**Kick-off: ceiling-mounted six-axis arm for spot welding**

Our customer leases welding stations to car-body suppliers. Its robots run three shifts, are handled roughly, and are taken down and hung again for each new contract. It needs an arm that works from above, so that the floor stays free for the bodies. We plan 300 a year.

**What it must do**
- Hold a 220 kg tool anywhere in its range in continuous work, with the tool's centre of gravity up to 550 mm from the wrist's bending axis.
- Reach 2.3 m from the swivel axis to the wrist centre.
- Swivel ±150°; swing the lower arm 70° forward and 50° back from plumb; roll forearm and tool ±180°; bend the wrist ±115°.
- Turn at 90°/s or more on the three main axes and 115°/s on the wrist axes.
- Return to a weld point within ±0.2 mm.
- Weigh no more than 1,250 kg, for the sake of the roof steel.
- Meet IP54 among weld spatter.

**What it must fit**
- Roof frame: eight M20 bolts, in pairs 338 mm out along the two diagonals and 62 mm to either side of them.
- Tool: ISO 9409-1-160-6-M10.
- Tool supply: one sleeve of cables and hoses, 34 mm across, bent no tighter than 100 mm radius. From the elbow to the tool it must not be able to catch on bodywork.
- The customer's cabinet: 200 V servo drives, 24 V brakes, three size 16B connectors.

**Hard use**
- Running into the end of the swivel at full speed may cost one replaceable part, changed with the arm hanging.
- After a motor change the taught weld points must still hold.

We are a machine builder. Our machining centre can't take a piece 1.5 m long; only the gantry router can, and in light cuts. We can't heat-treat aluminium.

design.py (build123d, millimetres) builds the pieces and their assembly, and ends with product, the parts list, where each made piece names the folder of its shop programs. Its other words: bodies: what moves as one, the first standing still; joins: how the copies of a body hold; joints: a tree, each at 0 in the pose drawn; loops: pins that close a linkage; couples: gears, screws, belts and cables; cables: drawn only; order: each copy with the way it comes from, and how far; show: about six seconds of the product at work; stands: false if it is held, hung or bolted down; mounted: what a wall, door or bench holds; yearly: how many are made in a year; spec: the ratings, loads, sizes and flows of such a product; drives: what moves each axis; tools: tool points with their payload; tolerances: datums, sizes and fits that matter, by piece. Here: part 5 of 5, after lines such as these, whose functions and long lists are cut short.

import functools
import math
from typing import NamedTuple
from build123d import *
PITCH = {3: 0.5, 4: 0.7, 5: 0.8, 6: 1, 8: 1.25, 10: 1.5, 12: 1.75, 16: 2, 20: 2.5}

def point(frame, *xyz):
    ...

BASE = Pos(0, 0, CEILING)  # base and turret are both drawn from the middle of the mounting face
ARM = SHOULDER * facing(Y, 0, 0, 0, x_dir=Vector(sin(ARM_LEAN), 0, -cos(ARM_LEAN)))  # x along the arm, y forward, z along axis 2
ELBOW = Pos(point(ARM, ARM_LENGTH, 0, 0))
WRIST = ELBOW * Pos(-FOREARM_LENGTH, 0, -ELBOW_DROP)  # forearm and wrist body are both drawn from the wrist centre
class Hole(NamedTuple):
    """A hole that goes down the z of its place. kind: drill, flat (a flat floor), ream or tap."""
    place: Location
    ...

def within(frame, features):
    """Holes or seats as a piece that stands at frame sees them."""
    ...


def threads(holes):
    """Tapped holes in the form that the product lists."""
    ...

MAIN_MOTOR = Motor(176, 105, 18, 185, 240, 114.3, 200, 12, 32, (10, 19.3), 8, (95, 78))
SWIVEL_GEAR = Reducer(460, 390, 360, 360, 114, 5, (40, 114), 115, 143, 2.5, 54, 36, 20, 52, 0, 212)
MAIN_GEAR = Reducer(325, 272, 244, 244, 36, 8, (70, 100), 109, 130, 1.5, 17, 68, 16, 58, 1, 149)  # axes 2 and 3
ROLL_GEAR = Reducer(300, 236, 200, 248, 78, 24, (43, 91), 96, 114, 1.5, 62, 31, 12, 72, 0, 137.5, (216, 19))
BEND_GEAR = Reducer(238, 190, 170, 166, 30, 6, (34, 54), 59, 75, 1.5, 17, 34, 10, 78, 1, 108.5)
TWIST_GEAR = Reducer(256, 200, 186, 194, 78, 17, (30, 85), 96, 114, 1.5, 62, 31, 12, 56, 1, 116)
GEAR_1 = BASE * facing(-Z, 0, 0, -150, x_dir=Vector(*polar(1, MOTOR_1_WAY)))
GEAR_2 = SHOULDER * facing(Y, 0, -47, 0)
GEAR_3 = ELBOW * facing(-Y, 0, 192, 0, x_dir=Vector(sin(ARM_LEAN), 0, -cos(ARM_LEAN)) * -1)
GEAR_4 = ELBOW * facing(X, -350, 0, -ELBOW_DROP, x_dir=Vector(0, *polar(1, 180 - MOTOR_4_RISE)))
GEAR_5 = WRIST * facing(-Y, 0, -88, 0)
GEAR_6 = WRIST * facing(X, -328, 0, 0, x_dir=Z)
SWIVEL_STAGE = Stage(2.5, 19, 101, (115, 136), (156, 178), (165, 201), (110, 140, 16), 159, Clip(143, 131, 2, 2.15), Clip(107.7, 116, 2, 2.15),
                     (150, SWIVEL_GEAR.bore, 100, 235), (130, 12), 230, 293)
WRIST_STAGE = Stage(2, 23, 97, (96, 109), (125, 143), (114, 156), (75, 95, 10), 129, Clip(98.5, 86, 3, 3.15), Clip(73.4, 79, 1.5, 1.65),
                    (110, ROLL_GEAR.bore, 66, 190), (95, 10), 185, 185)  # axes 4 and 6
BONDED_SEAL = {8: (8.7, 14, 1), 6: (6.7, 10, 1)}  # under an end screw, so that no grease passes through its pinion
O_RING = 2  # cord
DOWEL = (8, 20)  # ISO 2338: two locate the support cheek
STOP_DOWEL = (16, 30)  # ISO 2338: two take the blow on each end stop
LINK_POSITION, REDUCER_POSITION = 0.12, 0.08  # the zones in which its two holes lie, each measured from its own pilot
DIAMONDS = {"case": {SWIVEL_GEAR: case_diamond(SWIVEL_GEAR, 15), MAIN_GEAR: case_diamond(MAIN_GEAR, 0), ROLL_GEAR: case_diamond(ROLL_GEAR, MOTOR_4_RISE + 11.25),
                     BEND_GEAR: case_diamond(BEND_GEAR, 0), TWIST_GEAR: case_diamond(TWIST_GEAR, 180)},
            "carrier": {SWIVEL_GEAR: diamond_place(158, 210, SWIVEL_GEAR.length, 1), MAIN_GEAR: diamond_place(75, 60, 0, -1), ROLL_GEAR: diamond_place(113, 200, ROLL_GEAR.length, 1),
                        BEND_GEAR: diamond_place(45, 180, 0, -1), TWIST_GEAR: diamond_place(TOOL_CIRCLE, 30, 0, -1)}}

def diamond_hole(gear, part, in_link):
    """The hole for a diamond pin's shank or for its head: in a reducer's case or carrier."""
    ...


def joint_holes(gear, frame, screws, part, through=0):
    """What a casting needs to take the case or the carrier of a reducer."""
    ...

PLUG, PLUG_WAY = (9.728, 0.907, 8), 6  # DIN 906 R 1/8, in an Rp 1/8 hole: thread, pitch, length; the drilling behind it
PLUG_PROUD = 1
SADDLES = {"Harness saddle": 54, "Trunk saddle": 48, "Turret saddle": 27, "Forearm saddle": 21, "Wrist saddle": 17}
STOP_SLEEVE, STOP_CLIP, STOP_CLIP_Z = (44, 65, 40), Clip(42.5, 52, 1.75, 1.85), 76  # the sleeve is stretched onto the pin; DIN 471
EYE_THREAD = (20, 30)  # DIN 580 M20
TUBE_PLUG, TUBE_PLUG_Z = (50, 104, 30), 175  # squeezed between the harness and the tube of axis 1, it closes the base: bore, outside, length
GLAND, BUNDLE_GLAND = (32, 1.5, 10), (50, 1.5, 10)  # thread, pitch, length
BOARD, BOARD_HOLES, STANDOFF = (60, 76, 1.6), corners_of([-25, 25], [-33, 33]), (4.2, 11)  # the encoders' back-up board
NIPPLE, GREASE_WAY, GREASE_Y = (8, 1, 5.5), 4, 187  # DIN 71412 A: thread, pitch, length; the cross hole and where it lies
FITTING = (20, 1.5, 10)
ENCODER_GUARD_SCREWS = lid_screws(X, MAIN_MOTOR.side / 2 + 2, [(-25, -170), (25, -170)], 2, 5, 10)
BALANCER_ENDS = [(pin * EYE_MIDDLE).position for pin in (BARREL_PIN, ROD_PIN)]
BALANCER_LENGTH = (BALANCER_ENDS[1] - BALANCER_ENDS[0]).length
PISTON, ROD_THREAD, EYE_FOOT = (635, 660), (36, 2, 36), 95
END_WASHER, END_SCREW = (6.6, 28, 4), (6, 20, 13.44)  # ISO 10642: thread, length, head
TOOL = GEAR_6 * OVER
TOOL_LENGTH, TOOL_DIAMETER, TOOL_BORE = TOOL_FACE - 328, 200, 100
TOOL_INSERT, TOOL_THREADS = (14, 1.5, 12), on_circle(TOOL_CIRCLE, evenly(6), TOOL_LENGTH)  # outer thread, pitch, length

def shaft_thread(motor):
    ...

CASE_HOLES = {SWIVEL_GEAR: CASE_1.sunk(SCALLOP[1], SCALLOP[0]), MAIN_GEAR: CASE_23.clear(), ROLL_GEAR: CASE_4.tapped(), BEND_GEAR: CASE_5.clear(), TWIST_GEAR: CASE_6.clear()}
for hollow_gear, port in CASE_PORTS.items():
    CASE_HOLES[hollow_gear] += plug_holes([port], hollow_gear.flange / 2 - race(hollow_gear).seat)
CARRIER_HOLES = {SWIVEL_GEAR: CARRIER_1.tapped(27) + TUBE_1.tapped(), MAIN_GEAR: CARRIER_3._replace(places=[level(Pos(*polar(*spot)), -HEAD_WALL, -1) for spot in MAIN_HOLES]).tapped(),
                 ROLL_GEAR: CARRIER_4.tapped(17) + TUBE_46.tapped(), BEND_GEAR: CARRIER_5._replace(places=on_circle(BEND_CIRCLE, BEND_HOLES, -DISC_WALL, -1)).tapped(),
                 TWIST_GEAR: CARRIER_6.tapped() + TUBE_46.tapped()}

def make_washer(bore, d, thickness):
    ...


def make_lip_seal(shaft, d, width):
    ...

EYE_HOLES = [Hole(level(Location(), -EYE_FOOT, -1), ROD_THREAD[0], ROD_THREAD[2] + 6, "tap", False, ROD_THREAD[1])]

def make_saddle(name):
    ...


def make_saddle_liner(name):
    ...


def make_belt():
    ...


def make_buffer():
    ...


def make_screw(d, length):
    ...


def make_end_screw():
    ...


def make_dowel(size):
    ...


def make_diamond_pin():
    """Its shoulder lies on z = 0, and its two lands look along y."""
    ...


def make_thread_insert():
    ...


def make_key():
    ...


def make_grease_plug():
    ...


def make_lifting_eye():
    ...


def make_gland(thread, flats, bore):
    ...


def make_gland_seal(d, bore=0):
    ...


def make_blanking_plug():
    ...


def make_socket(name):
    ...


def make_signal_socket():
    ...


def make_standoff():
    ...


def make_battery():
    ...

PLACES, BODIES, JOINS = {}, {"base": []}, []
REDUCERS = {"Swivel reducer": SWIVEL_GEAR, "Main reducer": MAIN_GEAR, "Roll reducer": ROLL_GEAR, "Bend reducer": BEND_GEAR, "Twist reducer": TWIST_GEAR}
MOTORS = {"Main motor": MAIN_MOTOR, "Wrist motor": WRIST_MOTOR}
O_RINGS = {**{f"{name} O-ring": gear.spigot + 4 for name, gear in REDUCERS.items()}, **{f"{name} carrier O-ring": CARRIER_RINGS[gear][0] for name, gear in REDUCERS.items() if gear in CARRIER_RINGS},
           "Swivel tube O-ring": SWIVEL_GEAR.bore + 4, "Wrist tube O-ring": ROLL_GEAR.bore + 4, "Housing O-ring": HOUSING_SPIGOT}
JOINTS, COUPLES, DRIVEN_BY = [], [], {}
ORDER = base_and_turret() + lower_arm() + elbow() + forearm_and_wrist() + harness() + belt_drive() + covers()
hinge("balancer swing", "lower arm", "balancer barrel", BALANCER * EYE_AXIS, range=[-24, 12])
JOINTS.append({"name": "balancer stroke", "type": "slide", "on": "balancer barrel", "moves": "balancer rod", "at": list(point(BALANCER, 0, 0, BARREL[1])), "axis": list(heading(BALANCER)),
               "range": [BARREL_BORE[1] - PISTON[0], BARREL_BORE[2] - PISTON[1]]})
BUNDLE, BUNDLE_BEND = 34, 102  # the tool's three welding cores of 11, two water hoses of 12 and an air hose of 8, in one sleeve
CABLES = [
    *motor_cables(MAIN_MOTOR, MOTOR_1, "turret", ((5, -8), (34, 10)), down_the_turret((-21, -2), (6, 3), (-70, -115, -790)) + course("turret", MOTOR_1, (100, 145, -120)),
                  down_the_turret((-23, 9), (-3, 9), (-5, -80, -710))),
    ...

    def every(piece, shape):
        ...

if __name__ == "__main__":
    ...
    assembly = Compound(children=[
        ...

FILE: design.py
        *every("Swivel tube seal", make_lip_seal(SWIVEL_STAGE.bearing[0], *SWIVEL_STAGE.tube_seal)),  # Swivel tube seal
        *every("Wrist tube seal", make_lip_seal(WRIST_STAGE.bearing[0], *WRIST_STAGE.tube_seal)),  # Wrist tube seal
        *every("Toothed belt", make_belt()),  # Toothed belt
        *every("Buffer", make_buffer()),  # Buffer
        *every("Stop sleeve", make_washer(*STOP_SLEEVE)),  # Stop sleeve
        *every("Harness saddle", make_saddle("Harness saddle")),  # Harness saddle
        *every("Harness saddle liner", make_saddle_liner("Harness saddle")),  # Harness saddle liner
        *every("Trunk saddle", make_saddle("Trunk saddle")),  # Trunk saddle
        *every("Trunk saddle liner", make_saddle_liner("Trunk saddle")),  # Trunk saddle liner
        *every("Turret saddle", make_saddle("Turret saddle")),  # Turret saddle
        *every("Turret saddle liner", make_saddle_liner("Turret saddle")),  # Turret saddle liner
        *every("Forearm saddle", make_saddle("Forearm saddle")),  # Forearm saddle
        *every("Forearm saddle liner", make_saddle_liner("Forearm saddle")),  # Forearm saddle liner
        *every("Wrist saddle", make_saddle("Wrist saddle")),  # Wrist saddle
        *every("Wrist saddle liner", make_saddle_liner("Wrist saddle")),  # Wrist saddle liner
        *every("Tube plug", make_washer(*TUBE_PLUG)),  # Tube plug
        *every("Lifting eye", make_lifting_eye()),  # Lifting eye
        *every("Grease plug", make_grease_plug()),  # Grease plug
        *every("Cable gland", make_gland(GLAND, 46, 28)),  # Cable gland
        *every("Gland blind seal", make_gland_seal(28)),  # Gland blind seal
        *every("Bundle gland", make_gland(BUNDLE_GLAND, 57, 40)),  # Bundle gland
        *every("Bundle gland seal", make_gland_seal(40, BUNDLE - 1)),  # Bundle gland seal
        *every("Blanking plug", make_blanking_plug()),  # Blanking plug
        *every("Harness socket", make_socket("Harness socket")),  # Harness socket
        *every("Wrist harness socket", make_socket("Wrist harness socket")),  # Wrist harness socket
        *every("Encoder socket", make_socket("Encoder socket")),  # Encoder socket
        *every("Signal socket", make_signal_socket()),  # Signal socket
        *every("Battery pack", make_battery()),  # Battery pack
        *every("Standoff", make_standoff()),  # Standoff
        *every("Dowel", make_dowel(DOWEL)),  # Dowel
        *every("Diamond pin", make_diamond_pin()),  # Diamond pin
        *every("Stop dowel", make_dowel(STOP_DOWEL)),  # Stop dowel
        *every("Thread insert", make_thread_insert()),  # Thread insert
        *every("End screw", make_end_screw()),  # End screw
        *every("Parallel key", make_key()),  # Parallel key
        *every("Screw M3x8", make_screw(3, 8)),  # Screw M3x8
        *every("Screw M4x8", make_screw(4, 8)),  # Screw M4x8
        *every("Screw M4x10", make_screw(4, 10)),  # Screw M4x10
        *every("Screw M4x12", make_screw(4, 12)),  # Screw M4x12
        *every("Screw M5x8", make_screw(5, 8)),  # Screw M5x8
        *every("Screw M5x10", make_screw(5, 10)),  # Screw M5x10
        *every("Screw M5x12", make_screw(5, 12)),  # Screw M5x12
        *every("Screw M5x16", make_screw(5, 16)),  # Screw M5x16
        *every("Screw M6x12", make_screw(6, 12)),  # Screw M6x12
        *every("Screw M6x16", make_screw(6, 16)),  # Screw M6x16
        *every("Screw M6x20", make_screw(6, 20)),  # Screw M6x20
        *every("Screw M6x30", make_screw(6, 30)),  # Screw M6x30
        *every("Screw M8x16", make_screw(8, 16)),  # Screw M8x16
        *every("Screw M8x20", make_screw(8, 20)),  # Screw M8x20
        *every("Screw M8x25", make_screw(8, 25)),  # Screw M8x25
        *every("Screw M8x50", make_screw(8, 50)),  # Screw M8x50
        *every("Screw M8x90", make_screw(8, 90)),  # Screw M8x90
        *every("Screw M8x150", make_screw(8, 150)),  # Screw M8x150
        *every("Screw M10x35", make_screw(10, 35)),  # Screw M10x35
        *every("Screw M10x40", make_screw(10, 40)),  # Screw M10x40
        *every("Screw M10x45", make_screw(10, 45)),  # Screw M10x45
        *every("Screw M10x75", make_screw(10, 75)),  # Screw M10x75
        *every("Screw M10x85", make_screw(10, 85)),  # Screw M10x85
        *every("Screw M12x30", make_screw(12, 30)),  # Screw M12x30
        *every("Screw M12x35", make_screw(12, 35)),  # Screw M12x35
        *every("Screw M12x40", make_screw(12, 40)),  # Screw M12x40
        *every("Screw M12x45", make_screw(12, 45)),  # Screw M12x45
        *every("Screw M12x50", make_screw(12, 50)),  # Screw M12x50
        *every("Screw M12x55", make_screw(12, 55)),  # Screw M12x55
        *every("Screw M16x75", make_screw(16, 75)),  # Screw M16x75
        *every("Screw M16x110", make_screw(16, 110)),  # Screw M16x110
    ])

IVORY, DARK, BLUE, STEEL, BLACK = "#e9e2cf paint", "#3c3c3e paint", "#1c2050 paint", "steel", "blackened steel"
MADE = {
    "Base": ("ductile iron", IVORY), "Turret": ("ductile iron", IVORY), "Lower arm": ("ductile iron", IVORY),
    **dict.fromkeys(["Elbow housing", "Forearm", "Wrist body"], ("aluminium A356", IVORY)),  # the foundry delivers them in T6
    "Support cheek": ("aluminium 6061-T6", IVORY), "Tool flange": ("aluminium 7075-T6", IVORY), "Junction box": ("aluminium 6063-T6", IVORY),
    **dict.fromkeys(["Swivel pinion", "Shoulder input gear", "Elbow input gear", "Wrist pinion", "Swivel centre gear", "Wrist centre gear", "Input shaft"], ("case-hardening steel 16MnCr5", STEEL)),
    **dict.fromkeys(["Swivel cable tube", "Wrist cable tube", "Pulley", "Input housing"], ("steel C45", BLACK)), "Balancer pin": ("alloy steel 42CrMo4", BLACK), "Support pin": ("alloy steel 42CrMo4", IVORY),
    "Stop dog": ("ductile iron", DARK), "Stop block": ("steel C45", DARK), "Stop pin": ("structural steel S355", BLACK), "Backup board": ("FR4", "green plastic"),
    **dict.fromkeys(["Swivel wear bush", "Wrist wear bush", "Support liner"], ("acetal (POM)", "white plastic")),
    **dict.fromkeys(["Front lid", "Top cover", "Bottom cover", "Edge guard"], ("steel DC01", IVORY)), **dict.fromkeys(["Motor guard", "Side guard", "Guard yoke", "Wrist guard"], ("mild steel S235", IVORY)),
    **dict.fromkeys(["Box lid", "Encoder guard", "Zeroing cover"], ("steel DC01", DARK)), "Motor plate": ("mild steel S235", "zinc steel"),
    **dict.fromkeys(["Motor gasket", "Motor plate gasket", "Belt cover gasket"], ("card", "#b08a4a card")),
    **dict.fromkeys(["Connector gasket", "Box gasket", "Gland plate gasket", "Junction end gasket", "Junction lid gasket"], ("rubber NBR", "black rubber")),
    **dict.fromkeys(["Connector plate", "Fitting plate", "Gland plate", "Harness guide", "Saddle bracket", "Elbow bracket", "Box shelf"], ("mild steel S235", DARK)),
    **dict.fromkeys(["Belt cover", "Junction end plate", "Junction lid"], ("aluminium 5052-H32", IVORY))}


def bought(name, finish, grams, material="steel", **more):
    return {"bought": name, "finish": finish, "material": material, "grams": grams, **more}


def male(d, pitch, length, top=0):
    return [{"male": True, "d": d, "pitch": pitch, "from": [0, 0, top], "to": [0, 0, top - length]}]


def reducer_pieces(name, sold_as, case, carrier, bearing_, disc, crank, seal):
    gear = REDUCERS[name]
    return {f"{name} case": bought(sold_as, IVORY, case, threads=threads(CASE_HOLES[gear])), f"{name} carrier": bought(sold_as, STEEL, carrier, threads=threads(CARRIER_HOLES[gear])),
            f"{name} bearing": bought(sold_as, "chrome", bearing_), f"{name} disc": bought(sold_as, STEEL, disc), f"{name} crankshaft": bought(sold_as, STEEL, crank),
            f"{name} seal": bought(sold_as, "black rubber", seal, "rubber NBR")}


def motor_pieces(name, sold_as, kg):
    motor, grams = MOTORS[name], 1000 * kg
    return {f"{name} stator": bought(sold_as, BLUE, 0.6 * grams, threads=threads(ENCODER_GUARD_SCREWS.tapped() if motor is MAIN_MOTOR else [])),
            f"{name} rotor": bought(sold_as, STEEL, 0.26 * grams, threads=threads(shaft_thread(motor))),
            f"{name} brake": bought(sold_as, BLACK, 0.12 * grams), f"{name} encoder": bought(sold_as, BLUE, 0.02 * grams, "aluminium")}


def bearing_pieces(name, sold_as, grams):
    return {f"{name} inner ring": bought(sold_as, "chrome", 0.4 * grams), f"{name} outer ring": bought(sold_as, "chrome", 0.6 * grams)}


def drive(axis, rated, peak, speed):
    return {"joint": f"axis {axis}", "by": DRIVEN_BY[axis], "rated": rated, "peak": peak, "speed": speed, "brake": True}


def placed(holes, zone):
    return {"features": [{"at": [round(v, 2) for v in point(hole.place, 0, 0, -hole.depth / 2)], "d": hole.d, "position": zone} for hole in holes]}


def clocked(link, *joints):
    """The tolerances of a link's holes for diamond pins; joints: reducer, its place, and the part that is bolted on."""
    return placed(within(link, [hole for gear, frame, part in joints for hole in joint_holes(gear, frame, [], part)]), LINK_POSITION)


TOLERANCES = {
    **{f"{name} {part}": placed([diamond_hole(gear, part, False)], REDUCER_POSITION) for name, gear in REDUCERS.items() for part in DIAMONDS},
    "Base": clocked(BASE, (SWIVEL_GEAR, GEAR_1, "case")), "Turret": clocked(BASE, (SWIVEL_GEAR, GEAR_1, "carrier"), (MAIN_GEAR, GEAR_2, "carrier")),
    "Lower arm": clocked(ARM, (MAIN_GEAR, GEAR_2, "case"), (MAIN_GEAR, GEAR_3, "carrier")), "Elbow housing": clocked(ELBOW, (MAIN_GEAR, GEAR_3, "case"), (ROLL_GEAR, GEAR_4, "carrier")),
    "Forearm": clocked(WRIST, (ROLL_GEAR, GEAR_4, "case"), (BEND_GEAR, GEAR_5, "case")), "Wrist body": clocked(WRIST, (BEND_GEAR, GEAR_5, "carrier"), (TWIST_GEAR, GEAR_6, "case")),
    "Tool flange": clocked(TOOL, (TWIST_GEAR, GEAR_6, "carrier"))}
GAS_SPRING = "nitrogen gas balancer, pull type, 36 kN, stroke 215"
product = {
    "name": "Nachi ceiling-mounted six-axis robot", "yearly": 300,
    "pieces": {
        **{name: {"folder": name.lower().replace(" ", "_"), "material": material, "finish": finish} for name, (material, finish) in MADE.items()},
        **reducer_pieces("Swivel reducer", "hollow cycloidal reducer, RV-320C class, 3136 N m, 34.7:1", 31000, 40000, 2200, 6500, 1500, 110),
        **reducer_pieces("Main reducer", "cycloidal reducer, RV-500N class, 4900 N m, 233:1", 15000, 21000, 1000, 3400, 1600, 80),
        **reducer_pieces("Roll reducer", "hollow cycloidal reducer, 1470 N m, 36:1, on tapered roller bearings for a tilting moment of 6000 N m", 11300, 14500, 1300, 750, 230, 70),
        **reducer_pieces("Bend reducer", "cycloidal reducer, RV-160N class, 1600 N m, 157:1", 5000, 7500, 320, 660, 240, 50),
        **reducer_pieces("Twist reducer", "hollow cycloidal reducer, RV-100C class, 980 N m, 29:1", 8500, 9000, 500, 1200, 270, 130),
        **motor_pieces("Main motor", "AC servo motor 200 V 6 kW, 28.6 N m, peak 86, 4500 rpm, with 24 V brake and absolute encoder", 28),
        **motor_pieces("Wrist motor", "AC servo motor 200 V 2.5 kW, 12 N m, peak 30, 4500 rpm, with 24 V brake and absolute encoder", 10),
        **bearing_pieces("Swivel gear bearing", "ball bearing 6822 C3, 110 x 140 x 16", 500), **bearing_pieces("Wrist gear bearing", "ball bearing 6815 C3, 75 x 95 x 10", 150),
        **bearing_pieces("Input bearing", "double-row angular contact ball bearing 3204-2RS, 20 x 47 x 20.6", 160), **bearing_pieces("Support bearing", "ball bearing 6814-2RS C3, 70 x 90 x 10", 140),
        **bearing_pieces("Balancer bearing", "spherical roller bearing 22208 E, 40 x 80 x 23", 530),
        "Needle bearing": bought("drawn cup needle bearing HK5520, 55 x 63 x 20", "chrome", 78), **{name: {"bought": f"ORING {bore}x{O_RING}"} for name, bore in O_RINGS.items()},
        **{f"Bonded seal M{d}": bought("bonded seal washer {} x {} x {}".format(*size), "zinc steel", {8: 0.7, 6: 0.3}[d]) for d, size in BONDED_SEAL.items()},
        "Wide washer": bought("heavy washer DIN 7349 M8, 8.4 x 21 x 4", "zinc steel", 9), "Washer M10": {"bought": "ISO7089 M10", "finish": BLACK},
        "Washer M12": {"bought": "ISO7089 M12", "finish": BLACK}, "End washer": bought("countersunk shaft end washer for M6, 6.6 x 28 x 4", BLACK, 17),
        "Toothed washer": bought("serrated lock washer DIN 6798 A 6.4", "zinc steel", 0.4), "Earth nut": {"bought": "ISO4032 M6"},
        "Balancer barrel": bought(GAS_SPRING, DARK, 15000), "Balancer rod": bought(GAS_SPRING, "chrome", 6400, threads=male(*ROD_THREAD, BALANCER_LENGTH - EYE_FOOT + ROD_THREAD[2])),
        "Balancer rod eye": bought("rod eye M36x2 for cylinders, bore 80", DARK, 4700, threads=threads(EYE_HOLES)), "Balancer collar": bought("hardened and ground sleeve IR 40 x 50 x 20", "chrome", 110),
        "Balancer seal": bought("radial shaft seal 50 x 80 x 8", "black rubber", 35, "rubber NBR"), "Grease nipple": bought("grease nipple DIN 71412 A M8x1", "zinc steel", 4, threads=male(*NIPPLE)),
        **{name: bought(sold_as, BLACK, grams, "spring steel", flexible=True) for name, sold_as, grams in (
            ("Swivel circlip", "circlip for a 140 bore, light series SB 140 x 2", 38), ("Wrist circlip", "circlip DIN 472 95 x 3", 35),
            ("Swivel tube circlip", "circlip for a 110 shaft, light series SW 110 x 2", 22), ("Wrist tube circlip", "circlip for a 75 shaft, light series SW 75 x 1.5", 8),
            ("Balancer circlip", "circlip DIN 472 80 x 2.5", 22), ("Housing circlip", "circlip DIN 472 47 x 1.75", 7), ("Stop circlip", "circlip DIN 471 45 x 1.75", 7.5))},
        "Input circlip": bought("circlip DIN 471 20 x 1.2", BLACK, 1.3, "spring steel"), "Input seal": bought("radial shaft seal 20 x 30 x 5, FKM", "#5a3426 rubber", 4, "rubber FKM"),
        "Pinion seal": bought("radial shaft seal 55 x 72 x 8, FKM", "#5a3426 rubber", 24, "rubber FKM"), "Swivel tube seal": bought("radial shaft seal 110 x 130 x 12", "black rubber", 65, "rubber NBR"),
        "Wrist tube seal": bought("radial shaft seal 75 x 95 x 10", "black rubber", 38, "rubber NBR"), "Toothed belt": bought("high-torque toothed belt HTD 1120-8M-15 CXP", "black rubber", 95, "rubber CR"),
        "Buffer": bought("urethane buffer 42 x 38 x 36", "#dcdc50 plastic", 60, "TPU"), "Stop sleeve": bought("urethane bush 44 x 65 x 40", "#dcdc50 plastic", 85, "TPU"),
        **{name + part: bought(f"rubber-lined saddle clamp for cables, bore {bore}", finish, round(share * (bore + 12)), material)
           for name, bore in SADDLES.items() for part, finish, share, material in (("", "zinc steel", 0.95, "steel"), (" liner", "black rubber", 0.3, "rubber EPDM"))},
        "Tube plug": bought("split cable plug of closed-cell foam, 50 x 104 x 30", "dark grey foam", 25, "foam"),
        "Lifting eye": bought("lifting eye bolt DIN 580 M20", BLACK, 450, threads=male(EYE_THREAD[0], PITCH[20], EYE_THREAD[1])), "Grease plug": bought("taper pipe plug DIN 906 R 1/8, coated with sealant", BLACK, 4, threads=male(*PLUG, PLUG_PROUD)),
        "Cable gland": bought("cable gland M32x1.5", "#e9e2cf plastic", 40, "PA6", threads=male(*GLAND)), "Gland blind seal": bought("cable gland M32x1.5", "#141a38 rubber", 10, "rubber NBR"),
        "Bundle gland": bought("cable gland M50x1.5", "grey plastic", 75, "PA6", threads=male(*BUNDLE_GLAND)), "Bundle gland seal": bought("cable gland M50x1.5", "black rubber", 9, "rubber NBR"),
        "Blanking plug": bought("blanking plug M20x1.5 for the ports of hoses", "#20245c plastic", 9, "PA6", threads=male(*FITTING)),
        "Harness socket": bought("heavy-duty panel connector with seal, size 16B, coding 1, 500 V, four modules: 9 x 40 A, 12 x 10 A and earth", "grey paint", 280, "aluminium"),
        "Wrist harness socket": bought("heavy-duty panel connector with seal, size 16B, coding 2, 500 V, four modules: 9 x 40 A, 12 x 10 A and earth", "grey paint", 280, "aluminium"),
        "Encoder socket": bought("heavy-duty panel connector with seal, size 16B, coding 3, 250 V, 72 x 10 A and earth", "grey paint", 250, "aluminium"),
        "Signal socket": bought("circular panel connector M32x1.5, 24 poles, with leads for the user's signals", "nickel", 90, "brass", threads=male(*GLAND)),
        "Battery pack": bought("lithium battery pack 3.6 V, three ER14505 cells, each with Schottky diode and PTC fuse, in a closed holder with a keyed socket", "black plastic", 85, "ABS"),
        "Standoff": {"bought": f"STANDOFF M3x{STANDOFF[1]}"}, "Dowel": {"bought": "ISO2338 {}x{}".format(*DOWEL)}, "Stop dowel": {"bought": "ISO2338 {}x{}".format(*STOP_DOWEL)},
        "Diamond pin": bought("diamond locating pin DIN 6321 C 8 x 10, shank 6 n6, hardened and ground", STEEL, 4.5),
        "End screw": {"bought": "ISO10642 M{}x{}".format(*END_SCREW), "finish": BLACK}, "Parallel key": bought("parallel key DIN 6885 6 x 6 x 14", STEEL, 3.5),
        "Thread insert": bought("key-locking thread insert M10, outside M14x1.5, 12 long", STEEL, 8,
                                threads=male(*TOOL_INSERT) + threads([Hole(Location(), 10, TOOL_INSERT[2], "tap", True, PITCH[10])])),
        **{name: {"bought": name.replace("Screw", "ISO4762"), "finish": BLACK} for name in PLACES if name.startswith("Screw M")}},
    # Dowels and standoffs are drawn at their nominal size; their grip lies in their m6 tolerance and their clinching teeth
    "bodies": BODIES, "joins": JOINS, "joints": JOINTS, "couples": COUPLES, "tolerances": TOLERANCES,
    "loops": [{"between": ["balancer rod", "turret"], "at": list(BALANCER_ENDS[1]), "axis": [0, 1, 0]}],
    # Torques: the motor's times the ratio and 80 %, or the reducer's own rating where that is lower.
    "drives": [drive(1, 3136, 7840, 115), drive(2, 4900, 12250, 105), drive(3, 4900, 12250, 113), drive(4, 1455, 3640, 130), drive(5, 1500, 3760, 130), drive(6, 980, 2450, 205)],
    "tools": [{"on": "Tool flange-1", "at": list(point(TOOL, 0, 0, TOOL_LENGTH)), "payload_kg": 220}],
    # The controller stands in a cabinet of its own; its three leads end at the base's coded sockets. Its two-channel stop chain drops the
    # contactors before the amplifiers and the brakes' supply, so the spring brakes close.
    # Sockets 1 and 2: motor rail, 3 x 200 V from one amplifier an axis: 35 A (peak 105) for axes 1 to 3 on the first, 15 A (peak 38)
    #   for axes 4 to 6 on the second, each on nine 40 A contacts; brake rail, 24 V DC from one brake output an axis: 1.3 A and 0.8 A,
    #   on six of each socket's 10 A contacts. Each motor has one black cable with its three phases, earth and two brake cores:
    #   14 mm (6 mm2) or 11 mm (2.5 mm2). Green leads go from the earth contact to the base's own screw, and on to the plate's.
    # Socket 3: encoder rail, 5 V DC, 0.15 A each, and one serial input an axis; each encoder has one 7 mm screened cable of six cores.
    #   Back-up rail, 3.4 V behind the pack's diodes, 1 mA; the encoders warn at 3.1 V and keep their count down to 2.75 V. The red
    #   leads run from the pack's socket through the back-up board, whose capacitor bridges 15 minutes, to this socket, where they
    #   join the encoders' cables. The 9 mm cable brings the user's 24 V signals, 24 cores, 2 A, to the junction box.
    # Gland: the tool's bundle, which runs through the bores of axes 1, 4, 5 and 6 to the tool face.
    "cables": CABLES, "order": ORDER,
    "show": [{"move": {"axis 1": 50, "axis 2": 45, "axis 3": -10, "axis 5": 55, "axis 6": 90}, "seconds": 1.4},
             {"move": {"axis 1": 15, "axis 2": 60, "axis 3": 25, "axis 4": 60, "axis 5": 70, "axis 6": -60}, "seconds": 1.2},
             {"move": {"axis 1": -45, "axis 2": 30, "axis 3": 10, "axis 4": -80, "axis 5": -70, "axis 6": 150}, "seconds": 1.9},
             {"move": {f"axis {k}": 0 for k in range(1, 7)}, "seconds": 1.5}],
    "stands": False, "mounted": ["Base-1"],
    "spec": {"grams": 1100000, "volts": 200, "ip": 54, "mates": [["Tool flange-1", "PCD 160"]]}}
